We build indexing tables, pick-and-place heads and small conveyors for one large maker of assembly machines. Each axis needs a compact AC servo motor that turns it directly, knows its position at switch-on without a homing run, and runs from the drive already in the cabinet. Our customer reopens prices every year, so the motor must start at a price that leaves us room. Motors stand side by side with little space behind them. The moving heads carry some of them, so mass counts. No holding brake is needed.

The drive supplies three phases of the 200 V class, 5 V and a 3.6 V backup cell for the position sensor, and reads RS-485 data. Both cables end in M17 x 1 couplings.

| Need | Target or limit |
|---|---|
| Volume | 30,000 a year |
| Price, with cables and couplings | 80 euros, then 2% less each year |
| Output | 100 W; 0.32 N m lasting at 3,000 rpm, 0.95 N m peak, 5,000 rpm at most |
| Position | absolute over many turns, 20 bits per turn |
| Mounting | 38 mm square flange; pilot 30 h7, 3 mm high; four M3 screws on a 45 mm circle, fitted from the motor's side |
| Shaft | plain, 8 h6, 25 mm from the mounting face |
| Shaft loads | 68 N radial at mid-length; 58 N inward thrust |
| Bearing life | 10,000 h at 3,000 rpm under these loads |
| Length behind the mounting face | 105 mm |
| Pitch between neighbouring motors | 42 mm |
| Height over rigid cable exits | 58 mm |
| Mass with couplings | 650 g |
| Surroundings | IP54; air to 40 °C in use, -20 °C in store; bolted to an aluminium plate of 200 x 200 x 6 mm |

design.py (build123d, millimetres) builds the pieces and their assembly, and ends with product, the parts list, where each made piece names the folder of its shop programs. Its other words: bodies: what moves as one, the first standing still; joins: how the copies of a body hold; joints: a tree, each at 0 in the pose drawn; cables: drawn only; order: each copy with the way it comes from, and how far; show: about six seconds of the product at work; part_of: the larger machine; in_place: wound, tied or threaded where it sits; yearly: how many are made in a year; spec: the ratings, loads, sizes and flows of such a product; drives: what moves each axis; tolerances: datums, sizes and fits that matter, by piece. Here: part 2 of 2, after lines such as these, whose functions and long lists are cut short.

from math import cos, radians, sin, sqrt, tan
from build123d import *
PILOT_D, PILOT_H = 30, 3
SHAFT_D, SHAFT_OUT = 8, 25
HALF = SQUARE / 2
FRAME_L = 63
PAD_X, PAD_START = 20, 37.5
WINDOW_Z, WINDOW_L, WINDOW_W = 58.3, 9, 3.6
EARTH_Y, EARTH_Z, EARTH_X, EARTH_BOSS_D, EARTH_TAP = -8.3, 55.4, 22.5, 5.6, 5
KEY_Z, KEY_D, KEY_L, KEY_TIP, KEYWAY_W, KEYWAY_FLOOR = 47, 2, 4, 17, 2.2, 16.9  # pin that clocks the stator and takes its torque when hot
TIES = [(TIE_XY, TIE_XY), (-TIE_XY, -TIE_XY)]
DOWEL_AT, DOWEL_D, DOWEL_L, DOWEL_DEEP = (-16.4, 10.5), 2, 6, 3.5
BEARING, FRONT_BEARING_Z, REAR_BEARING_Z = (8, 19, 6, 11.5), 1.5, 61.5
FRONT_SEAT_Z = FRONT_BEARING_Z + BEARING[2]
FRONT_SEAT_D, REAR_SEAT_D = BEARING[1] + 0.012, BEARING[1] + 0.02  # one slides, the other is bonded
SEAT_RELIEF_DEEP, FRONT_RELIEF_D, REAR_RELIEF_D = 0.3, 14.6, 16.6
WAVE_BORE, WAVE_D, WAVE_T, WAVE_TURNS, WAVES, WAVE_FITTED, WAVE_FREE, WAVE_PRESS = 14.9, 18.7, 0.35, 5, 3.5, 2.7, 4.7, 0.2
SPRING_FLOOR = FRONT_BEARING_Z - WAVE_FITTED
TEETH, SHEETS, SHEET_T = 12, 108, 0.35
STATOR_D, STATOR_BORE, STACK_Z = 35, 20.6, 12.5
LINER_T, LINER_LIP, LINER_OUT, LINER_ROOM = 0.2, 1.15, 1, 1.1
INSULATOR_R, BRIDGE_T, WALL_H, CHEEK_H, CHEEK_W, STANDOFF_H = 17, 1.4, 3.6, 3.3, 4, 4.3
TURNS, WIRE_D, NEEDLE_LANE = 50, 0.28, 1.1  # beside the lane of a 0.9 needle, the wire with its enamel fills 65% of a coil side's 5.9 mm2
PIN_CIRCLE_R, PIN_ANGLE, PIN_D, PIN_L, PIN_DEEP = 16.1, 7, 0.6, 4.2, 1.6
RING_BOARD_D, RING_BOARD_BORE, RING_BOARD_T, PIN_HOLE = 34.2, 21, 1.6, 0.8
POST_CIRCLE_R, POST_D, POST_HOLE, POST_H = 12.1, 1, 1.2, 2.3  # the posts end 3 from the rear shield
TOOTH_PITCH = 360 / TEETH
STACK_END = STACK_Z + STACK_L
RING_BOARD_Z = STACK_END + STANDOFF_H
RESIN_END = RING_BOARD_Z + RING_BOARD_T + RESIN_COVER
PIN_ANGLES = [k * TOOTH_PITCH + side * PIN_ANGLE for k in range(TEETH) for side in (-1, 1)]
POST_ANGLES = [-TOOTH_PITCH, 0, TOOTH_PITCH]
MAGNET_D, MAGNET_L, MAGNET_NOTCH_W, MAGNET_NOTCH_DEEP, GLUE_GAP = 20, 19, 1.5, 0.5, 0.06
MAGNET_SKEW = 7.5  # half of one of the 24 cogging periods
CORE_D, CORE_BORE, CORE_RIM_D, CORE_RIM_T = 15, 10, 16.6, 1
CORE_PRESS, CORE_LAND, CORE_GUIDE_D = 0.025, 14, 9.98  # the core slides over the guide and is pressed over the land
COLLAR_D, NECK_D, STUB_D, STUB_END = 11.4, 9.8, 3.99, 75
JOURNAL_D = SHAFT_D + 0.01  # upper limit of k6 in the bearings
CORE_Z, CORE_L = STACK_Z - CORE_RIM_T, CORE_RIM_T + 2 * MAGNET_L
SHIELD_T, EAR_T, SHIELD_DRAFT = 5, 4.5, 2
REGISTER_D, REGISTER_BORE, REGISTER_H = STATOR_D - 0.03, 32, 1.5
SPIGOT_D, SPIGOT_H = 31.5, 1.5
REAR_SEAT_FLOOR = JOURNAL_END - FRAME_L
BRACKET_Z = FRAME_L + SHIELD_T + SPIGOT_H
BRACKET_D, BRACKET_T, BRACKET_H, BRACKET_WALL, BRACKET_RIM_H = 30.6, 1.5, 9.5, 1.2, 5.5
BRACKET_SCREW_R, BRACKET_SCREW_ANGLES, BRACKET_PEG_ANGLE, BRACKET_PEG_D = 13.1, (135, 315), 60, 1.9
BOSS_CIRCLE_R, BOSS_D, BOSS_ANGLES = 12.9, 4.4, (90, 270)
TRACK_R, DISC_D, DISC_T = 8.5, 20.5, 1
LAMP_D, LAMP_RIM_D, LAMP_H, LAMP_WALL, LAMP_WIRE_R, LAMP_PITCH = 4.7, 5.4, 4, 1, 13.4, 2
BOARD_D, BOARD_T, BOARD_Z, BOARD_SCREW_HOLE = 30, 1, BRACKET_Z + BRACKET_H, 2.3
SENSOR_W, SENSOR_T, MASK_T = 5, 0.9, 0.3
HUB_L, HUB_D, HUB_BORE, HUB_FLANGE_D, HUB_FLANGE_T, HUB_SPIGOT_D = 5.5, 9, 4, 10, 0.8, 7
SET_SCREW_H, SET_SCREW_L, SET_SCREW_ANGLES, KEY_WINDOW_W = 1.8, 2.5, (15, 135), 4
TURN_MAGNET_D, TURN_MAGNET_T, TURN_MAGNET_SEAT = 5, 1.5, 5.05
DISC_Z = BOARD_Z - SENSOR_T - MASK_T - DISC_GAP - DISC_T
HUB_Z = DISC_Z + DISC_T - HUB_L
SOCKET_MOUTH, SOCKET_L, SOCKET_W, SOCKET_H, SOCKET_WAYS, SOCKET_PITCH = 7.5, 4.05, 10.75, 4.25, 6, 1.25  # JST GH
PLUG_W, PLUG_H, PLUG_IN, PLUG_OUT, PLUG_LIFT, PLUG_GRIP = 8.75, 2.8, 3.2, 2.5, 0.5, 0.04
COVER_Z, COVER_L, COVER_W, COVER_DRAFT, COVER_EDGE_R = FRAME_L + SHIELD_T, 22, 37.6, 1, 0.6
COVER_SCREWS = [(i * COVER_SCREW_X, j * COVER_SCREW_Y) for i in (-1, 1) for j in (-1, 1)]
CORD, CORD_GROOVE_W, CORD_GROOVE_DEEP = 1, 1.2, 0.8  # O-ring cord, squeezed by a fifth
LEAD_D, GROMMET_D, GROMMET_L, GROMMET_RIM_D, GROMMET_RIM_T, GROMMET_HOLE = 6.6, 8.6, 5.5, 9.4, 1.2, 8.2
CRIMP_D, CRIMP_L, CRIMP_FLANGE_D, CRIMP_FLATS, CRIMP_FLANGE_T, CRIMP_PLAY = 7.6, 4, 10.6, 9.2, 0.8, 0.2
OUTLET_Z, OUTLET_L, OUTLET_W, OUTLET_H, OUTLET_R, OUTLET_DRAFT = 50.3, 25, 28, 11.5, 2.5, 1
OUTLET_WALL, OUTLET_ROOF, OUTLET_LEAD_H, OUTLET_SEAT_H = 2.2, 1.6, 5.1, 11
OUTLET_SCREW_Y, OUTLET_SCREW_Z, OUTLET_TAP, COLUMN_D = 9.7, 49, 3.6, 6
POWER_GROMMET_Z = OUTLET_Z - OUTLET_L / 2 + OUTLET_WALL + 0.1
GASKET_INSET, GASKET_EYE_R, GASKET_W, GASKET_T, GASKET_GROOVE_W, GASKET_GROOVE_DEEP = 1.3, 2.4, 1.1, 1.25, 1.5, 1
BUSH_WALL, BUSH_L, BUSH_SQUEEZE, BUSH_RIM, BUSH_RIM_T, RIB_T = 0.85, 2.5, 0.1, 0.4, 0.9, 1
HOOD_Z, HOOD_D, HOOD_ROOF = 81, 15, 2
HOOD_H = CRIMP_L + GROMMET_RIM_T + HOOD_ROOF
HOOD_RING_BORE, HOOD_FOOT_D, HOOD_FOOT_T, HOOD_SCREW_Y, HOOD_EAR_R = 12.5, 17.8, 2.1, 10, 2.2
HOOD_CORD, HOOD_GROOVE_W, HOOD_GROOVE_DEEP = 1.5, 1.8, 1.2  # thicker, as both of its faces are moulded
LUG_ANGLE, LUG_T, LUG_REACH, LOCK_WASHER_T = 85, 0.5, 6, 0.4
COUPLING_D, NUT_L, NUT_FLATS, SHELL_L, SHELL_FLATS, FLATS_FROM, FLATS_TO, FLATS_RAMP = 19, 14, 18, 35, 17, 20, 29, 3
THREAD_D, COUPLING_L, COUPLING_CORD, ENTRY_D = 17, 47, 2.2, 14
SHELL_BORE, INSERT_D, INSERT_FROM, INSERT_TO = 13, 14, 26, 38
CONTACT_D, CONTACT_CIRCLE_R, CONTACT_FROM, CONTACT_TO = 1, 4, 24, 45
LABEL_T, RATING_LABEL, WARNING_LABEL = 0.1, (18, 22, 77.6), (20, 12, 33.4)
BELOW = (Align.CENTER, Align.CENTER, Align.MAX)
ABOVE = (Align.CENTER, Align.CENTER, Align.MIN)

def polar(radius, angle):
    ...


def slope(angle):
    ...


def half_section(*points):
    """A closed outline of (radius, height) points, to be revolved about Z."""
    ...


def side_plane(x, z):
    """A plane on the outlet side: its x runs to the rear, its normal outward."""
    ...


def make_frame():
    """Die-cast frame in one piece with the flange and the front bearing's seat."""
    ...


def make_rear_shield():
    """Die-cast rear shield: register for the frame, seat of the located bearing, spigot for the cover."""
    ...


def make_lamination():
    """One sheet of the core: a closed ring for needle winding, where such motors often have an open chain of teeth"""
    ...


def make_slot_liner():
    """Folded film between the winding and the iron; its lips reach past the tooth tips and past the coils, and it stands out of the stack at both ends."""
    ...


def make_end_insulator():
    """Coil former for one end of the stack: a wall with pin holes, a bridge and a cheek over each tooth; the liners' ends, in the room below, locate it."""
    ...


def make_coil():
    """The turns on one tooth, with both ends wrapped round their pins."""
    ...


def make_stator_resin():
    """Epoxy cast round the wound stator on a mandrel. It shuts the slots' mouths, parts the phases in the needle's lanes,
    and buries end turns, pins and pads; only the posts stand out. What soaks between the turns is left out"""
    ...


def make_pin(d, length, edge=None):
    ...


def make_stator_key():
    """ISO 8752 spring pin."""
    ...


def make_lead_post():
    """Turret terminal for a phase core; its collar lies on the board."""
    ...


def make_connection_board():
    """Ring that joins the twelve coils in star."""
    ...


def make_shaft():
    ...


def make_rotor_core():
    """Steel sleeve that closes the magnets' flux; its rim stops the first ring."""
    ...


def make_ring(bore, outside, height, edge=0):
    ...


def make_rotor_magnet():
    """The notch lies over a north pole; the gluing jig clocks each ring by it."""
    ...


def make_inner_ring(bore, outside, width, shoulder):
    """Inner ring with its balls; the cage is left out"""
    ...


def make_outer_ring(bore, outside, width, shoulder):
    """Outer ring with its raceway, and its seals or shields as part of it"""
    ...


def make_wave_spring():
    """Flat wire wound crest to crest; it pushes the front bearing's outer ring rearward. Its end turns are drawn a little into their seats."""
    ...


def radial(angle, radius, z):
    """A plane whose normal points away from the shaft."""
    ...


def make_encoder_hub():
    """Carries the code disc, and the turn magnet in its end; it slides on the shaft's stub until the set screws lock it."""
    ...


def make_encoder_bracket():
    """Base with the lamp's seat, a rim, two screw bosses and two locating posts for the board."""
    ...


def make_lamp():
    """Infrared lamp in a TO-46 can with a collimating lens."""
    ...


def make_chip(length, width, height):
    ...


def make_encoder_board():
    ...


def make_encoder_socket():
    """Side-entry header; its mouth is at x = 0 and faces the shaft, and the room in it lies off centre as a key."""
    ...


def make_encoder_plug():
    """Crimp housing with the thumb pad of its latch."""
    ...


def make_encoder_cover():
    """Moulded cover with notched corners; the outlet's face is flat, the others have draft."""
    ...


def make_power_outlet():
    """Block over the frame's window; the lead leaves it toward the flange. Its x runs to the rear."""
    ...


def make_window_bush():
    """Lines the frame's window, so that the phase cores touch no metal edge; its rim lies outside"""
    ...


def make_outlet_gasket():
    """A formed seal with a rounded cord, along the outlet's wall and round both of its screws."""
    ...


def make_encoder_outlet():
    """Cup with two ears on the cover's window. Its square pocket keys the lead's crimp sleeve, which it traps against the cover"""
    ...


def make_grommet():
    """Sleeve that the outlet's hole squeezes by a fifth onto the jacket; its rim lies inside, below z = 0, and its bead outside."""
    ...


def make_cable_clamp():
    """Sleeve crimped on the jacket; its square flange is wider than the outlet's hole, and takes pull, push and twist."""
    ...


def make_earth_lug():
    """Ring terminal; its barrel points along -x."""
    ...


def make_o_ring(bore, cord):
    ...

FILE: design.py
def make_label(length, width):
    with BuildPart() as label:
        with BuildSketch():
            RectangleRounded(length, width, 0.5)
        extrude(amount=LABEL_T)
    return label.part


# ---------------------------------------------------------------- M17 couplings

def flats(across, start, end, count, ramp=0):
    """What spanner flats take off a coupling; they may run out over a ramp."""
    inner, outer = across / 2, COUPLING_D / 2 + 0.2
    with BuildPart() as flat:
        extrude(half_section((inner, start), (outer, start - ramp), (outer, end + ramp), (inner, end)), amount=5, both=True)
    with BuildPart() as cutter:
        with PolarLocations(0, count):
            add(flat.part)
    return cutter.part


def make_coupling_nut():
    r = COUPLING_D / 2
    with BuildPart() as nut:
        revolve(half_section(
            (ENTRY_D / 2 + 0.5, 0), (r - 0.8, 0), (r, 0.8), (r, NUT_L - 0.2), (r - 0.2, NUT_L), (8, NUT_L), (8, 6), (ENTRY_D / 2, 6), (ENTRY_D / 2, 0.5)), Axis.Z)
        add(flats(NUT_FLATS, 0, NUT_L, 6), mode=Mode.SUBTRACT)
    return nut.part


def make_coupling_shell():
    """Body with spanner flats, the O-ring's groove and the M17 x 1 thread."""
    r, nose, groove = COUPLING_D / 2, THREAD_D / 2, SHELL_L + COUPLING_CORD
    with BuildPart() as shell:
        revolve(half_section(
            (SHELL_BORE / 2, 7), (8, 7), (8, NUT_L), (r - 0.2, NUT_L), (r, NUT_L + 0.2), (r, SHELL_L), (nose - 0.9, SHELL_L), (nose - 0.9, groove), (nose, groove),
            (nose, COUPLING_L - 0.8), (nose - 0.7, COUPLING_L), (INSERT_D / 2, COUPLING_L), (INSERT_D / 2, INSERT_FROM), (SHELL_BORE / 2, INSERT_FROM)), Axis.Z)
        add(flats(SHELL_FLATS, FLATS_FROM, FLATS_TO, 4, FLATS_RAMP), mode=Mode.SUBTRACT)
    return shell.part


def make_coupling_clamp():
    """Black cage that closes on the seal."""
    return make_ring(ENTRY_D - 3, ENTRY_D, 6)


def make_coupling_seal():
    return make_ring(LEAD_D, ENTRY_D - 3, 6)


def contact_places(count):
    return [polar(CONTACT_CIRCLE_R, (k + 0.5) * 360 / count) for k in range(count)]


def make_coupling_insert(count):
    """Insulator with the contacts' holes and a key."""
    with BuildPart() as insert:
        with BuildSketch():
            Circle(INSERT_D / 2)
            with Locations(*contact_places(count)):
                Circle(CONTACT_D / 2, mode=Mode.SUBTRACT)
        extrude(amount=INSERT_TO - INSERT_FROM)
        with Locations((INSERT_D / 2 - 1, 0, INSERT_TO - INSERT_FROM)):
            Box(1.6, 1.5, 7, align=ABOVE)
    return insert.part


def make_earth_spring():
    """Bonds the last contact of the power coupling to its shell"""
    with BuildPart() as spring:
        with BuildSketch():
            with Locations((SHELL_BORE / 2, 0)):
                SlotCenterToCenter(SHELL_BORE - 2 * CONTACT_CIRCLE_R, 2.4)
            Circle(SHELL_BORE / 2, mode=Mode.INTERSECT)
            with Locations((CONTACT_CIRCLE_R, 0)):
                Circle(CONTACT_D / 2, mode=Mode.SUBTRACT)
        extrude(amount=-0.5)
    return spring.part


# ---------------------------------------------------------------- Screws

def make_socket_screw(d, length):
    """ISO 4762."""
    with BuildPart() as screw:
        Cylinder(0.9 * d, d, align=ABOVE)
        chamfer(screw.edges().sort_by(Axis.Z)[-1], 0.08 * d)
        Cylinder(d / 2, length, align=BELOW)
        chamfer(screw.edges().sort_by(Axis.Z)[0], 0.12 * d)
        with BuildSketch(Plane.XY.offset(d)):
            RegularPolygon(0.4 * d, 6, major_radius=False)
        extrude(amount=-0.55 * d, mode=Mode.SUBTRACT)
    return screw.part


def make_set_screw(d, length):
    """ISO 4026."""
    with BuildPart() as screw:
        Cylinder(d / 2, length, align=BELOW)
        chamfer(screw.edges().sort_by(Axis.Z)[0], 0.12 * d)
        with BuildSketch():
            RegularPolygon(0.225 * d, 6, major_radius=False)
        extrude(amount=-0.5 * d, mode=Mode.SUBTRACT)
    return screw.part


def make_pan_screw(d, length, head_d=4, head_h=1.6, point=0.24):
    """ISO 7045, or a tapping screw with a long point."""
    with BuildPart() as screw:
        Cylinder(head_d / 2, head_h, align=ABOVE)
        fillet(screw.edges().sort_by(Axis.Z)[-1], head_h / 2)
        revolve(half_section((0, 0), (d / 2, 0), (d / 2, point - length), (d / 2 - min(point, 0.9), -length), (0, -length)), Axis.Z)
        with BuildSketch(Plane.XY.offset(head_h)):
            Rectangle(d, d / 4)
            Rectangle(d / 4, d)
        extrude(amount=-0.55 * head_h, mode=Mode.SUBTRACT)
    return screw.part


# ---------------------------------------------------------------- Places

MOTOR = Plane(origin=(0, 0, HALF), x_dir=(-1, 0, 0), z_dir=(0, -1, 0)).location
FRONT, REAR, SIDE, UP = [0, 1, 0], [0, -1, 0], [-1, 0, 0], [0, 0, 1]


def at(z, x=0, y=0, turn=0):
    return MOTOR * Pos(x, y, z) * Rot(0, 0, turn)


def beside(x, z, y=0):
    """A place on the outlet side, pointing outward."""
    return MOTOR * Pos(0, y, 0) * side_plane(x, z).location


def lying(x, y, heading, roll):
    return Pos(x, y, COUPLING_D / 2 + 0.3) * Rot(0, 0, heading) * Rot(0, 90, 0) * Rot(0, 0, roll)


POWER_GROMMET = at(POWER_GROMMET_Z, PAD_X + OUTLET_LEAD_H) * Rot(180, 0, 0)
SIGNAL_GROMMET = beside(COVER_W / 2 + HOOD_H - HOOD_ROOF, HOOD_Z)
POWER_END, SIGNAL_END = lying(143.5, -14, -69, 50), lying(118.5, 92, 32, 0)
LUG = beside(EARTH_X, EARTH_Z, EARTH_Y) * Rot(0, 0, LUG_ANGLE)
BEHIND_GROMMET = Pos(0, 0, -GROMMET_RIM_T - CRIMP_L)
POWER_WAYS, SIGNAL_WAYS = 4, SOCKET_WAYS

if __name__ == "__main__":
    lamination, liner, insulator, coil = make_lamination(), make_slot_liner(), make_end_insulator(), make_coil()
    terminal, post, magnet = make_pin(PIN_D, PIN_L), make_lead_post(), make_rotor_magnet()
    grommet, crimp, contact = make_grommet(), make_cable_clamp(), make_pin(CONTACT_D, CONTACT_TO - CONTACT_FROM)
    inner_ring, outer_ring = make_inner_ring(*BEARING), make_outer_ring(*BEARING)
    tie_screw, earth_screw, set_screw = make_socket_screw(2.5, 10), make_socket_screw(2.5, 5), make_set_screw(2, SET_SCREW_L)
    bracket_screw, outlet_screw, cover_screw = make_pan_screw(2, 5), make_pan_screw(2, 14), make_pan_screw(2, 25)
    tapping_screw = make_pan_screw(2.2, 6.5, 4.2, 1.8, 1.76)
    nut, shell, clamp, seal = make_coupling_nut(), make_coupling_shell(), make_coupling_clamp(), make_coupling_seal()
    coupling_ring = make_o_ring(THREAD_D - 1.8, COUPLING_CORD)
    rating_y = COVER_W / 2 - (RATING_LABEL[2] - COVER_Z) * slope(COVER_DRAFT)
    assembly = Compound(children=[
        at(0) * make_frame(),  # Frame-1
        beside(KEY_TIP, KEY_Z) * make_stator_key(),  # Stator key-1
        *[at(STACK_Z + k * SHEET_T) * lamination for k in range(SHEETS)],  # Stator lamination
        *[at(STACK_Z - LINER_OUT, turn=(k + 0.5) * TOOTH_PITCH) * liner for k in range(TEETH)],  # Slot liner
        at(STACK_Z) * Rot(180, 0, 0) * insulator,  # End insulator-1
        at(STACK_END) * insulator,  # End insulator-2
        *[at(STACK_Z, turn=k * TOOTH_PITCH) * coil for k in range(TEETH)],  # Stator coil
        *[at(STACK_END + WALL_H - PIN_DEEP, *polar(PIN_CIRCLE_R, a)) * terminal for a in PIN_ANGLES],  # Terminal pin
        at(RING_BOARD_Z) * make_connection_board(),  # Connection board-1
        *[at(RING_BOARD_Z + RING_BOARD_T, *polar(POST_CIRCLE_R, a)) * post for a in POST_ANGLES],  # Lead post
        at(STACK_Z) * make_stator_resin(),  # Stator resin-1
        at(0) * make_shaft(),  # Shaft-1
        at(CORE_Z) * make_rotor_core(),  # Rotor core-1
        *[at(STACK_Z + k * MAGNET_L, turn=k * MAGNET_SKEW) * magnet for k in range(2)],  # Rotor magnet
        at(FRONT_BEARING_Z) * inner_ring,  # Front bearing inner ring-1
        at(FRONT_BEARING_Z) * outer_ring,  # Front bearing outer ring-1
        at(REAR_BEARING_Z) * inner_ring,  # Rear bearing inner ring-1
        at(REAR_BEARING_Z) * outer_ring,  # Rear bearing outer ring-1
        at(SPRING_FLOOR - WAVE_PRESS) * make_wave_spring(),  # Wave spring-1
        at(FRAME_L - DOWEL_DEEP, *DOWEL_AT) * make_pin(DOWEL_D, DOWEL_L),  # Dowel-1
        at(FRAME_L) * make_rear_shield(),  # Rear shield-1
        *[at(FRAME_L + EAR_T, *p) * tie_screw for p in TIES],  # Tie screw, thread lock
        at(BRACKET_Z) * make_encoder_bracket(),  # Encoder bracket-1
        at(BRACKET_Z + BRACKET_T, -TRACK_R) * make_lamp(),  # Encoder lamp-1
        *[at(BRACKET_Z + BRACKET_T, *polar(BRACKET_SCREW_R, a)) * bracket_screw for a in BRACKET_SCREW_ANGLES],  # Bracket screw, thread lock
        at(HUB_Z) * make_encoder_hub(),  # Encoder hub-1
        at(DISC_Z) * make_ring(HUB_SPIGOT_D + GLUE_GAP, DISC_D, DISC_T, 0.1),  # Code disc-1
        at(HUB_Z + HUB_L - TURN_MAGNET_T) * make_pin(TURN_MAGNET_D, TURN_MAGNET_T, 0.1),  # Turn magnet-1
        *[MOTOR * radial(a, STUB_D / 2 + SET_SCREW_L, HUB_Z + SET_SCREW_H).location * set_screw for a in SET_SCREW_ANGLES],  # Hub set screw, thread lock
        at(BOARD_Z) * make_encoder_board(),  # Encoder board-1
        at(BOARD_Z - SENSOR_T, -TRACK_R) * make_chip(SENSOR_W, SENSOR_W, SENSOR_T),  # Photodiode array-1
        at(BOARD_Z - SENSOR_T - MASK_T, -TRACK_R) * make_chip(4, 3, MASK_T),  # Fixed mask-1
        at(BOARD_Z + BOARD_T, SOCKET_MOUTH) * make_encoder_socket(),  # Encoder socket-1
        at(BOARD_Z + BOARD_T, SOCKET_MOUTH) * make_encoder_plug(),  # Encoder plug-1
        *[at(BOARD_Z + BOARD_T, *polar(BOSS_CIRCLE_R, a)) * tapping_screw for a in BOSS_ANGLES],  # Board screw
        at(COVER_Z + CORD_GROOVE_DEEP / 2) * make_o_ring(SPIGOT_D, CORD),  # Cover O-ring-1
        at(COVER_Z) * make_encoder_cover(),  # Encoder cover-1
        *[at(COVER_Z + COVER_L, *p) * cover_screw for p in COVER_SCREWS],  # Cover screw, thread lock
        beside(COVER_W / 2, HOOD_Z) * make_encoder_outlet(),  # Encoder outlet-1
        beside(COVER_W / 2 + HOOD_GROOVE_DEEP / 2, HOOD_Z) * make_o_ring(HOOD_RING_BORE, HOOD_CORD),  # Outlet O-ring-1
        *[beside(COVER_W / 2 + HOOD_FOOT_T, HOOD_Z, s * HOOD_SCREW_Y) * tapping_screw for s in (-1, 1)],  # Encoder outlet screw
        LUG * make_earth_lug(),  # Earth lug-1
        LUG * Pos(0, 0, LUG_T) * make_ring(2.7, 5.5, LOCK_WASHER_T),  # Toothed washer-1
        LUG * Pos(0, 0, LUG_T + LOCK_WASHER_T) * earth_screw,  # Earth screw-1
        beside(PAD_X, WINDOW_Z) * make_window_bush(),  # Window bush-1
        beside(PAD_X - GASKET_GROOVE_DEEP, OUTLET_Z) * make_outlet_gasket(),  # Outlet gasket-1
        beside(PAD_X, OUTLET_Z) * make_power_outlet(),  # Power outlet-1
        *[beside(PAD_X + OUTLET_SEAT_H, OUTLET_SCREW_Z, s * OUTLET_SCREW_Y) * outlet_screw for s in (-1, 1)],  # Power outlet screw, thread lock
        *[place * grommet for place in (POWER_GROMMET, SIGNAL_GROMMET)],  # Grommet
        *[place * BEHIND_GROMMET * crimp for place in (POWER_GROMMET, SIGNAL_GROMMET)],  # Cable clamp
        POWER_END * shell,  # Power plug shell-1
        POWER_END * Rot(0, 0, 30) * nut,  # Power plug nut-1
        POWER_END * Pos(0, 0, 1) * clamp,  # Power plug clamp-1
        POWER_END * Pos(0, 0, 1) * seal,  # Power plug seal-1
        POWER_END * Pos(0, 0, SHELL_L + COUPLING_CORD / 2) * coupling_ring,  # Power plug ring-1
        POWER_END * Pos(0, 0, INSERT_FROM) * make_coupling_insert(POWER_WAYS),  # Power plug insert-1
        *[POWER_END * Pos(*p, CONTACT_FROM) * contact for p in contact_places(POWER_WAYS)],  # Power plug contact
        POWER_END * Pos(0, 0, INSERT_FROM) * Rot(0, 0, -180 / POWER_WAYS) * make_earth_spring(),  # Power plug earth spring-1
        SIGNAL_END * shell,  # Signal plug shell-1
        SIGNAL_END * Rot(0, 0, 10) * nut,  # Signal plug nut-1
        SIGNAL_END * Pos(0, 0, 1) * clamp,  # Signal plug clamp-1
        SIGNAL_END * Pos(0, 0, 1) * seal,  # Signal plug seal-1
        SIGNAL_END * Pos(0, 0, SHELL_L + COUPLING_CORD / 2) * coupling_ring,  # Signal plug ring-1
        SIGNAL_END * Pos(0, 0, INSERT_FROM) * make_coupling_insert(SIGNAL_WAYS),  # Signal plug insert-1
        *[SIGNAL_END * Pos(*p, CONTACT_FROM) * contact for p in contact_places(SIGNAL_WAYS)],  # Signal plug contact
        at(RATING_LABEL[2], 0, -rating_y) * Rot(90 - COVER_DRAFT, 0, 0) * Rot(0, 0, 90) * make_label(*RATING_LABEL[:2]),  # Rating label-1
        at(WARNING_LABEL[2], 0, -HALF) * Rot(90, 0, 0) * Rot(0, 0, 90) * make_label(*WARNING_LABEL[:2]),  # Warning label-1
    ])


# ---------------------------------------------------------------- Leads

def point(place, x=0, y=0, z=0):
    return [round(v, 2) for v in (place * Pos(x, y, z)).position]


def way(place, x=0, y=0, z=0):
    return [round(v, 3) for v in ((place * Pos(x, y, z)).position - place.position).normalized()]


def node(place, where, heading=None):
    return ["stator", point(place, *where), *([way(place, *heading)] if heading else [])]


def cable(d, colour, *nodes):
    return {"d": d, "finish": f"{colour} plastic", "through": list(nodes)}


def lead(grommet, run, coupling, past=0):
    out = (0, 0, 1)
    return {"d": LEAD_D, "finish": "#2c2d2e rubber", "through": [
        node(grommet, (0, 0, -GROMMET_RIM_T - CRIMP_L - past), out), node(grommet, (0, 0, GROMMET_L), out),
        *[["stator", list(p)] for p in run], node(coupling, (0, 0, 0), out), node(coupling, (0, 0, JACKET_IN), out)]}


JACKET_IN, JACKET_PAST, CORE_LAY, LOOP_X, LOOP_R = 12, 2, 1.3, -8.5, 2.6
JACKET_END = POWER_GROMMET_Z + GROMMET_RIM_T + CRIMP_L + JACKET_PAST
POWER_RUN = [(-27.5, -18, 18), (-27.5, -4, 15), (-23.5, 9, 11), (-15.5, 21, 7), (-5, 30.5, 4.5), (8.5, 38, 3.4), (24.5, 43, 3.4), (42.5, 45, 3.4),
             (61.5, 44, 3.4), (81.5, 40.5, 3.6), (100.5, 32.5, 4.5), (118, 20, 6.5), (132.5, 4.5, 8.8)]
SIGNAL_RUN = [(-44, -74.5, 19), (-48, -60, 18.5), (-43, -43, 17.5), (-39.5, -28, 16), (-38, -13.5, 14), (-35, 2, 11), (-28.5, 17, 8), (-17.5, 30.5, 5),
              (-2, 41.5, 3.4), (15.5, 50, 3.4), (37, 57.5, 3.4), (58.5, 65, 4), (80, 73, 6), (100.5, 82, 8.8)]
POWER_COLOURS, SIGNAL_COLOURS = ("red", "white", "black", "green"), ("red", "black", "orange", "brown", "blue", "purple")
POWER_CORE_D, SIGNAL_CORE_D, LAMP_WIRE_D = 1.4, 0.8, 0.5


def phase_core(k):
    """From the jacket's end in a slack arch, through the window to a post on the connection board."""
    side, x = k - 1, PAD_X + OUTLET_LEAD_H + 0.5
    y, arch, bend, rear, inward = side * 1.5, 1.2, 5.4, (0, 0, 1), (-1, 0, 0)
    return cable(POWER_CORE_D, POWER_COLOURS[k],
                 node(MOTOR, (x, y, JACKET_END), rear), node(MOTOR, (x + arch, y, WINDOW_Z - bend), rear),
                 node(MOTOR, (x + arch - bend, y, WINDOW_Z), inward), node(MOTOR, (PAD_X - BUSH_L, y * 1.3, WINDOW_Z), (-1, side * 0.3, 0)),
                 node(MOTOR, (*polar(POST_CIRCLE_R, POST_ANGLES[k]), RESIN_END + POWER_CORE_D / 2), (-1, side * 0.9, 0)))


def earth_core():
    """From the jacket's end in a slack bow, under the phases and round into the lug."""
    x, rear = EARTH_X + 1.1, (0, 0, 1)
    return cable(POWER_CORE_D, POWER_COLOURS[3], node(MOTOR, (x, 1.7, JACKET_END), rear), node(MOTOR, (x, 2, JACKET_END + 3), rear),
                 node(LUG, (0.3 - LUG_REACH, 0, 1.1), (1, 0, 0)))


def signal_core(k):
    """From the jacket's end over the header, along the cover's end and back into the plug: 50 mm, so that the cover lifts clear while it is plugged in."""
    y, inward, outward = ((SOCKET_WAYS - 1) / 2 - k) * SOCKET_PITCH, (-1, 0, 0), (1, 0, 0)
    low = BOARD_Z + BOARD_T + PLUG_LIFT + PLUG_H / 2
    high = low + 2 * LOOP_R
    return cable(SIGNAL_CORE_D, SIGNAL_COLOURS[k], node(MOTOR, (COVER_W / 2, 0.7 * y, HOOD_Z), inward), node(MOTOR, (SOCKET_MOUTH, y, high), inward),
                 node(MOTOR, (LOOP_X, y, high), inward), node(MOTOR, (LOOP_X - LOOP_R, y, low + LOOP_R), (0, 0, -1)),
                 node(MOTOR, (LOOP_X, y, low), outward), node(MOTOR, (SOCKET_MOUTH - PLUG_OUT, y, low), outward))


def lamp_wire(side):
    y, low, bend = side * LAMP_PITCH / 2, BRACKET_Z + 0.6, 1.7
    return cable(LAMP_WIRE_D, "red" if side > 0 else "black",
                 node(MOTOR, (-TRACK_R, y, low), (-1, 0, 0)), node(MOTOR, (bend - LAMP_WIRE_R, y, low), (-1, 0, 0)),
                 node(MOTOR, (-LAMP_WIRE_R, y, low + bend), (0, 0, 1)), node(MOTOR, (-LAMP_WIRE_R, y, BOARD_Z + BOARD_T / 2), (0, 0, 1)))


def coupling_cores(coupling, d, colours):
    """From the jacket's end to the crimp barrels of the contacts."""
    lay = CORE_LAY / CONTACT_CIRCLE_R
    return [cable(d, colour, node(coupling, (x * lay, y * lay, JACKET_IN), (0, 0, 1)), node(coupling, (x, y, CONTACT_FROM), (0, 0, 1)))
            for (x, y), colour in zip(contact_places(len(colours)), colours)]


# ---------------------------------------------------------------- Product

def copies(name, count):
    return [f"{name}-{k + 1}" for k in range(count)]


def put(names, side, travel):
    return {"put": [names] if isinstance(names, str) else names, "from": side, "travel": travel}


def made(folder, material, finish):
    return {"folder": folder, "material": material, "finish": finish}


def bought(name, material, finish, grams, **more):
    return {"bought": name, "material": material, "finish": finish, "grams": grams, **more}


def fit(d, z, size, ra, **more):
    """A close round feature about a piece's axis."""
    return {"at": [d / 2, 0, z], "size": size, "ra": ra, **more}


def level(radius, z, band):
    """A face square to a piece's axis, at a close distance from its first datum."""
    return {"at": [radius, 0, z], "place": band}


def coupling_pieces(kind, name):
    parts = (("shell", "zinc", "nickel", 24), ("nut", "brass", "nickel", 13), ("clamp", "PA6", "black plastic", 1), ("seal", "rubber FKM", "#7fb56a rubber", 1),
             ("ring", "rubber FKM", "#3a3b3c rubber", 0.4), ("insert", "PA6-GF30 V0", "black plastic", 3), ("contact", "brass", "gold", 0.14))
    return {f"{kind} plug {part}": bought(name, *rest) for part, *rest in parts}


def coupling_copies(kind, count):
    return [f"{kind} plug {part}-1" for part in ("shell", "nut", "clamp", "seal", "ring", "insert")] + copies(f"{kind} plug contact", count)


GREY, BLACK, HOUSING_PLASTIC = "#d6d2c4 paint", "#38393a plastic", "PBT-GF30 V0"
POWER_COUPLING = "M17 power coupling, 3 poles + earth, 630 V 14 A"
LAMINATIONS, LINERS, COILS = copies("Stator lamination", SHEETS), copies("Slot liner", TEETH), copies("Stator coil", TEETH)
PINS, POSTS, MAGNETS = copies("Terminal pin", 2 * TEETH), copies("Lead post", 3), copies("Rotor magnet", 2)
SET_SCREWS = copies("Hub set screw, thread lock", 2)
FRONT_RINGS = ["Front bearing inner ring-1", "Front bearing outer ring-1"]
REAR_RINGS = ["Rear bearing inner ring-1", "Rear bearing outer ring-1"]

product = {
    "name": "AC servo motor, 100 W, 38 mm flange",
    "yearly": 30000,
    "pieces": {
        "Frame": made("frame", "aluminium A380", GREY),
        "Rear shield": made("rear_shield", "aluminium A380", GREY),
        "Stator lamination": made("stator_lamination", "electrical steel M270-35A", "steel"),
        "End insulator": made("end_insulator", HOUSING_PLASTIC, "#e6dfc8 plastic"),
        "Connection board": made("connection_board", "FR4", "green"),
        "Shaft": made("shaft", "steel C45", "steel"),
        "Rotor core": made("rotor_core", "free-cutting steel 11SMnPb30", "steel"),
        "Encoder hub": made("encoder_hub", "aluminium 6061-T6", "aluminium"),
        "Encoder bracket": made("encoder_bracket", "PPS-GF40", "black plastic"),
        "Encoder board": made("encoder_board", "FR4", "green"),
        "Encoder cover": made("encoder_cover", HOUSING_PLASTIC, BLACK),
        "Encoder outlet": made("encoder_outlet", HOUSING_PLASTIC, BLACK),
        "Power outlet": made("power_outlet", HOUSING_PLASTIC, BLACK),
        "Outlet gasket": made("outlet_gasket", "rubber FKM", "black rubber"),
        "Grommet": made("grommet", "rubber NBR", "black rubber"),
        "Window bush": made("window_bush", "rubber FKM", "black rubber"),
        "Rating label": made("rating_label", "PET", "#f4f1e6 plastic"),
        "Warning label": made("warning_label", "PET", "#f4f1e6 plastic"),
        # The wire is bought on the reel and wound here; a coil is drawn as its envelope
        "Stator coil": bought(f"enamelled copper wire {WIRE_D} mm grade 1, class F, {TURNS} turns, 1.3 ohm", "copper", "copper", 2.6),
        "Stator resin": bought("filled epoxy potting resin, class F, 20 kV/mm, poured under vacuum", "epoxy", "#3b3127 plastic", 8),
        "Slot liner": bought("creased polyester laminate (DMD) slot insulation 0.2 x 16, class F, cut from the reel", "PET", "#efe9d6 plastic", 0.16),
        "Terminal pin": bought("tinned terminal pin 0.6 x 4.2", "brass", "tin", 0.01),
        "Lead post": bought("tinned turret terminal 1 x 4.2", "brass", "tin", 0.03),
        "Rotor magnet": bought("NdFeB ring magnet N40SH 20 x 15 x 19, 8 poles, polar oriented, index notch", "NdFeB", "nickel", 19.4),
        "Front bearing inner ring": bought("ball bearing 698-2RZ C3, 8 x 19 x 6", "bearing steel", "steel", 2.7),
        "Front bearing outer ring": bought("ball bearing 698-2RZ C3, 8 x 19 x 6", "bearing steel", "steel", 4.5),
        "Rear bearing inner ring": bought("ball bearing 698-ZZ C3, 8 x 19 x 6", "bearing steel", "steel", 2.7),
        "Rear bearing outer ring": bought("ball bearing 698-ZZ C3, 8 x 19 x 6", "bearing steel", "steel", 4.5),
        "Wave spring": bought(f"crest-to-crest wave spring {WAVE_D} x {WAVE_BORE} x {WAVE_T}, {WAVE_TURNS} turns, free height {WAVE_FREE}, 34 N/mm, 68 N at {WAVE_FITTED}",
                              "spring steel", "blackened steel", 1.4, flexible=True),
        "Stator key": bought("ISO 8752 spring pin 2 x 4", "spring steel", "blackened steel", 0.06),
        "Dowel": {"bought": "ISO2338 2x6"},
        "Tie screw, thread lock": {"bought": "ISO4762 M2.5x10", "finish": "zinc steel"},
        "Hub set screw, thread lock": {"bought": "ISO4026 M2x2.5"},
        "Earth screw": {"bought": "ISO4762 M2.5x5"},
        "Bracket screw, thread lock": {"bought": "ISO7045 M2x5"},
        "Power outlet screw, thread lock": {"bought": "ISO7045 M2x14"},
        "Cover screw, thread lock": bought("DIN 7985 pan head screw M2 x 25", "steel", "zinc steel", 0.75,
                                           threads=[{"male": True, "d": 2, "pitch": 0.4, "from": [0, 0, 0], "to": [0, 0, -25]}]),
        "Board screw": {"bought": "TAPPING 2.2x6.5"},
        "Encoder outlet screw": {"bought": "TAPPING 2.2x6.5"},
        "Encoder lamp": bought("infrared LED 850 nm 20 mA with collimating lens, TO-46", "steel", "gold", 0.3),
        "Code disc": bought("chrome on glass encoder disc 20.5 x 7 x 1, nonius tracks 256 / 255 / 240", "glass", "clear", 0.8),
        "Turn magnet": bought("NdFeB disc magnet N35SH 5 x 1.5, magnetised across its diameter", "NdFeB", "nickel", 0.22),
        "Photodiode array": bought("nonius photodiode array 5 V, differential outputs, optoQFN32 5 x 5", "epoxy", "black plastic", 0.06),
        "Fixed mask": bought("chrome on glass reticle 4 x 3 x 0.3", "glass", "clear", 0.01),
        "Encoder socket": bought("JST GH 6-way side-entry header, 1 A", "PA6", "#efe9d6 plastic", 0.25),
        "Encoder plug": bought("JST GH 6-way keyed crimp plug with latch, AWG 30 to 26, 1 A", "PA6", "white plastic", 0.15),
        "Cover O-ring": {"bought": "ORING 31.5x1"},
        "Outlet O-ring": {"bought": "ORING 12.5x1.5"},
        "Earth lug": bought("tinned ring terminal M2.5 for 0.5 mm2", "copper", "tin", 0.15),
        "Toothed washer": bought("DIN 6798 toothed lock washer 2.7", "spring steel", "zinc steel", 0.05),
        "Cable clamp": bought("crimp sleeve 7.6 x 4 with square flange 9.2, cable strain relief", "brass", "tin", 0.6),
        **coupling_pieces("Power", POWER_COUPLING),
        "Power plug earth spring": bought(POWER_COUPLING, "brass", "nickel", 0.03),
        **coupling_pieces("Signal", "M17 signal coupling, 6 contacts, 60 V 3.6 A"),
    },
    "bodies": {
        "stator": ["Frame-1"],
        "rotor": ["Shaft-1", "Rotor core-1", *MAGNETS, FRONT_RINGS[0], REAR_RINGS[0], "Encoder hub-1", "Code disc-1", "Turn magnet-1", *SET_SCREWS],
    },
    "joins": [
        *[[a, b, "glue"] for a, b in zip(LAMINATIONS, LAMINATIONS[1:])],  # bonding varnish
        *[[sheet, "Frame-1", "press"] for sheet in LAMINATIONS[3:]],  # the first sheets lie over the undercut; shrunk in with retaining compound and keyed
        ["End insulator-1", LAMINATIONS[0], "glue"], ["End insulator-2", LAMINATIONS[-1], "glue"],  # the resin soaks in and bonds them, like coils and liners
        *[[coil, "End insulator-2", "glue"] for coil in COILS],
        *[[liner, coil, "glue"] for liner, coil in zip(LINERS, COILS)],
        *[["Stator resin-1", potted, "glue"] for potted in ("Connection board-1", "End insulator-2", *COILS)],
        *[[pin, "End insulator-2", "glue"] for pin in PINS],
        *[[pin, COILS[k // 2], "solder"] for k, pin in enumerate(PINS)],
        *[[pin, "Connection board-1", "solder"] for pin in PINS + POSTS],
        ["Rotor core-1", "Shaft-1", "press"], *[[ring, "Rotor core-1", "glue"] for ring in MAGNETS],
        [FRONT_RINGS[0], "Shaft-1", "press"], [REAR_RINGS[0], "Shaft-1", "press"],
        [REAR_RINGS[1], "Rear shield-1", "glue"],  # retaining compound; the wave spring keeps the ring on its seat's floor, and the shaft's shoulder on the bearing
        ["Dowel-1", "Frame-1", "press"], ["Stator key-1", "Frame-1", "press"],  # m6 in H7, and a spring pin; both are drawn at their holes' size
        ["Code disc-1", "Encoder hub-1", "glue"], ["Turn magnet-1", "Encoder hub-1", "glue"], ["Encoder lamp-1", "Encoder bracket-1", "glue"],
        ["Photodiode array-1", "Encoder board-1", "solder"], ["Fixed mask-1", "Photodiode array-1", "glue"], ["Encoder socket-1", "Encoder board-1", "solder"],
        ["Encoder plug-1", "Encoder socket-1", "press"],
        ["Grommet-1", "Power outlet-1", "press"], ["Grommet-2", "Encoder outlet-1", "press"], ["Window bush-1", "Frame-1", "press"],
        ["Rating label-1", "Encoder cover-1", "glue"], ["Warning label-1", "Frame-1", "glue"],
    ],
    "joints": [{"name": "shaft", "type": "hinge", "on": "stator", "moves": "rotor", "at": point(MOTOR), "axis": FRONT}],
    "drives": [{"joint": "shaft", "by": ["Stator lamination-54", "Rotor magnet-1"], "rated": 0.32, "peak": 0.95, "speed": 30000, "brake": False}],

    # Power: 200 V class, three phases from the drive, 1.1 A (3.3 A peak), by the power coupling and 4 x 0.5 mm2 to the posts U, V, W; earth to the lug on the frame.
    # Encoder: 5 V, 0.1 A from the drive, 3.6 V, 30 uA from its backup cell for the turn counter, and RS-485 data, by the signal coupling and 3 x 2 x AWG 26 (0.13 mm2) to the encoder plug.
    # Lamp: 5 V, up to 18 mA, regulated by the encoder board's converter, by two wires. There is no brake; fuses, overload cut-out, torque-off and the stop button are the drive's.
    # A lead is drawn as its jacket, and its cores only where they leave it; the signal lead's braid is left out
    "cables": [
        lead(POWER_GROMMET, POWER_RUN, POWER_END, JACKET_PAST), lead(SIGNAL_GROMMET, SIGNAL_RUN, SIGNAL_END),
        *[phase_core(k) for k in range(3)], earth_core(), *[signal_core(k) for k in range(SOCKET_WAYS)], lamp_wire(-1), lamp_wire(1),
        *coupling_cores(POWER_END, POWER_CORE_D, POWER_COLOURS), *coupling_cores(SIGNAL_END, SIGNAL_CORE_D, SIGNAL_COLOURS),
    ],
    "order": [
        put("Frame-1", UP, 0), put("Stator key-1", SIDE, 7),
        {"group": "wound stator", "steps": [
            *[put(sheet, REAR, 2) for sheet in LAMINATIONS],
            put(LINERS, REAR, 42), put("End insulator-1", FRONT, 6), put("End insulator-2", REAR, 6), put(PINS, REAR, 6),
            *[{"put": [coil], "in_place": "wound"} for coil in COILS],
            put("Connection board-1", REAR, 6), put(POSTS, REAR, 5), {"put": ["Stator resin-1"], "in_place": "poured"}]},
        put("@wound stator", REAR, 60),
        # The flying power lead is soldered on now, while the posts can be reached from the open rear; its block waits further up the lead, then is swung down
        put("Window bush-1", SIDE, 7), put("Earth lug-1", SIDE, 5), put("Toothed washer-1", SIDE, 5), put("Earth screw-1", SIDE, 10), put("Outlet gasket-1", SIDE, 8),
        {"group": "power exit", "steps": [
            put("Power outlet-1", UP, 0), {"put": ["Grommet-1"], "path": [[0, -7, 0], [12, 0, 0]]}, put("Cable clamp-1", [1, 0, 0], 12)]},
        put("@power exit", SIDE, 12), put(copies("Power outlet screw, thread lock", 2), SIDE, 18),
        {"group": "rotor", "steps": [
            put("Shaft-1", UP, 0), put("Rotor core-1", REAR, 65), put(MAGNETS[0], REAR, 65), put(MAGNETS[1], REAR, 45),
            put(FRONT_RINGS, FRONT, 34), put(REAR_RINGS, REAR, 16), put("Rear shield-1", REAR, 16)]},  # the bearings are pressed on by their inner rings
        put("Wave spring-1", REAR, 68), put("Dowel-1", REAR, 14),
        put("@rotor", REAR, 92),  # between the centres of a jig that stands on the pilot, so that the magnets touch no iron; nothing is pressed in the frame
        put(copies("Tie screw, thread lock", 2), REAR, 18),
        {"group": "lamp holder", "steps": [put("Encoder bracket-1", UP, 0), put("Encoder lamp-1", FRONT, 8)]},
        put("@lamp holder", REAR, 10), put(copies("Bracket screw, thread lock", 2), REAR, 16),
        {"group": "disc", "steps": [put("Encoder hub-1", UP, 0), put("Code disc-1", REAR, 4), put("Turn magnet-1", REAR, 4)]},
        put("@disc", REAR, 12),
        {"group": "reader", "steps": [
            put("Encoder board-1", UP, 0), put("Photodiode array-1", FRONT, 3), put("Fixed mask-1", FRONT, 3), put("Encoder socket-1", REAR, 5)]},
        put("@reader", REAR, 6), put(copies("Board screw", 2), REAR, 12),
        # The hub is lifted by its flange until the disc meets a feeler strip under the mask, and is locked there
        *[put(screw, way(MOTOR, *polar(1, a)), 16) for screw, a in zip(SET_SCREWS, SET_SCREW_ANGLES)],
        {"group": "signal exit", "steps": [
            put("Encoder outlet-1", UP, 0), put("Grommet-2", [1, 0, 0], 14), put("Cable clamp-2", [1, 0, 0], 8), put("Outlet O-ring-1", [1, 0, 0], 4)]},
        {"group": "cover with lead", "steps": [put("Encoder cover-1", UP, 0), put("@signal exit", SIDE, 16), put(copies("Encoder outlet screw", 2), SIDE, 16)]},
        put("Cover O-ring-1", REAR, 18),
        {"put": ["Encoder plug-1"], "path": [[PLUG_IN + 0.3, 0, 0], [0, -8, 0]]},  # on the open board, while the cover waits on the cores' slack
        put("@cover with lead", REAR, 18), put(copies("Cover screw, thread lock", 4), REAR, 28),
        put([*coupling_copies("Power", POWER_WAYS), "Power plug earth spring-1"], UP, 25), put(coupling_copies("Signal", SIGNAL_WAYS), UP, 25),
        put(["Rating label-1", "Warning label-1"], UP, 3),
    ],
    "show": [
        *[step for angle in (90, 180, 270) for step in ({"move": {"shaft": angle}, "seconds": 0.5}, {"move": {"shaft": angle}, "seconds": 0.2})],
        {"move": {"shaft": 1800}, "seconds": 2.4, "steady": True}, {"move": {"shaft": 0}, "seconds": 1.5},
    ],
    "tolerances": {
        "Frame": {"general": "ISO 2768-mK", "datums": [[PILOT_D / 2 + 2, 0, 0], [PILOT_D / 2, 0, -2 * PILOT_H / 3]], "features": [
            fit(PILOT_D, -2 * PILOT_H / 3, "h7", 1.6), fit(FRONT_SEAT_D, FRONT_SEAT_Z / 2, "JS7", 0.8, position=0.02),
            fit(STATOR_D, FRAME_L / 2, "H6", 1.6, position=0.03), level(WAVE_D / 2 - 1, SPRING_FLOOR, 0.05), level(HALF - 0.5, FRAME_L, 0.05)]},
        "Rear shield": {"general": "ISO 2768-mK", "datums": [[HALF - 0.5, 0, 0], [REGISTER_D / 2, 0, -REGISTER_H / 2]], "features": [
            fit(REGISTER_D, -REGISTER_H / 2, "js7", 1.6), fit(REAR_SEAT_D, 0, "JS7", 0.8, position=0.02),
            level(REAR_RELIEF_D / 2 + 0.5, REAR_SEAT_FLOOR, 0.03), level(SPIGOT_D / 2 - 1, SHIELD_T + SPIGOT_H, 0.05)]},
        "Encoder hub": {"general": "ISO 2768-mK", "datums": [[HUB_FLANGE_D / 2 - 0.5, 0, HUB_L - DISC_T], [HUB_BORE / 2, 0, SET_SCREW_H * 2]], "features": [
            fit(HUB_BORE, SET_SCREW_H * 2, "H7", 0.8)]},
        "Shaft": {"general": "ISO 2768-mK", "datums": [[COLLAR_D / 2 - 0.5, 0, FRONT_SEAT_Z], [JOURNAL_D / 2, 0, FRONT_SEAT_Z / 2]], "features": [
            fit(SHAFT_D, -SHAFT_OUT / 2, "h6", 0.8, position=0.02), fit(JOURNAL_D, FRONT_SEAT_Z / 2, "h6", 0.4), level(NECK_D / 2 - 0.4, REAR_BEARING_Z, 0.05),
            fit(JOURNAL_D, REAR_BEARING_Z + 3, "h6", 0.4, position=0.01), fit(STUB_D, STUB_END - 2, "js6", 0.4, position=0.01),
            fit(CORE_BORE + CORE_PRESS, CORE_Z + CORE_LAND / 2, "h5", 0.4)]},
        "Rotor core": {"general": "ISO 2768-mK", "datums": [[CORE_BORE / 2, 0, CORE_L / 2], [CORE_D / 2, 0, 0]], "features": [
            fit(CORE_BORE, CORE_L / 2, "H6", 0.8), fit(CORE_D, CORE_L / 2, "h8", 1.6, position=0.03)]},
    },
    "part_of": "machine axis with its servo drive",
    "spec": {
        "grams": 570,
        "volts": 200, "watts": 100, "ip": 54, "rpm": 5000,  # the shaft's exit has no lip seal, and the rated torque needs a metal mounting plate to take the heat
        "mates": [["Frame-1", "PCD 45"]],
        "loads": [{"on": "Shaft-1", "newtons": 68, "way": [0, 0, -1], "at": point(MOTOR, z=-SHAFT_OUT / 2)},
                  {"on": "Shaft-1", "newtons": 58, "way": REAR, "at": point(MOTOR, z=-SHAFT_OUT)},
                  {"joint": "shaft", "newton_metres": 0.95}],
    },
}
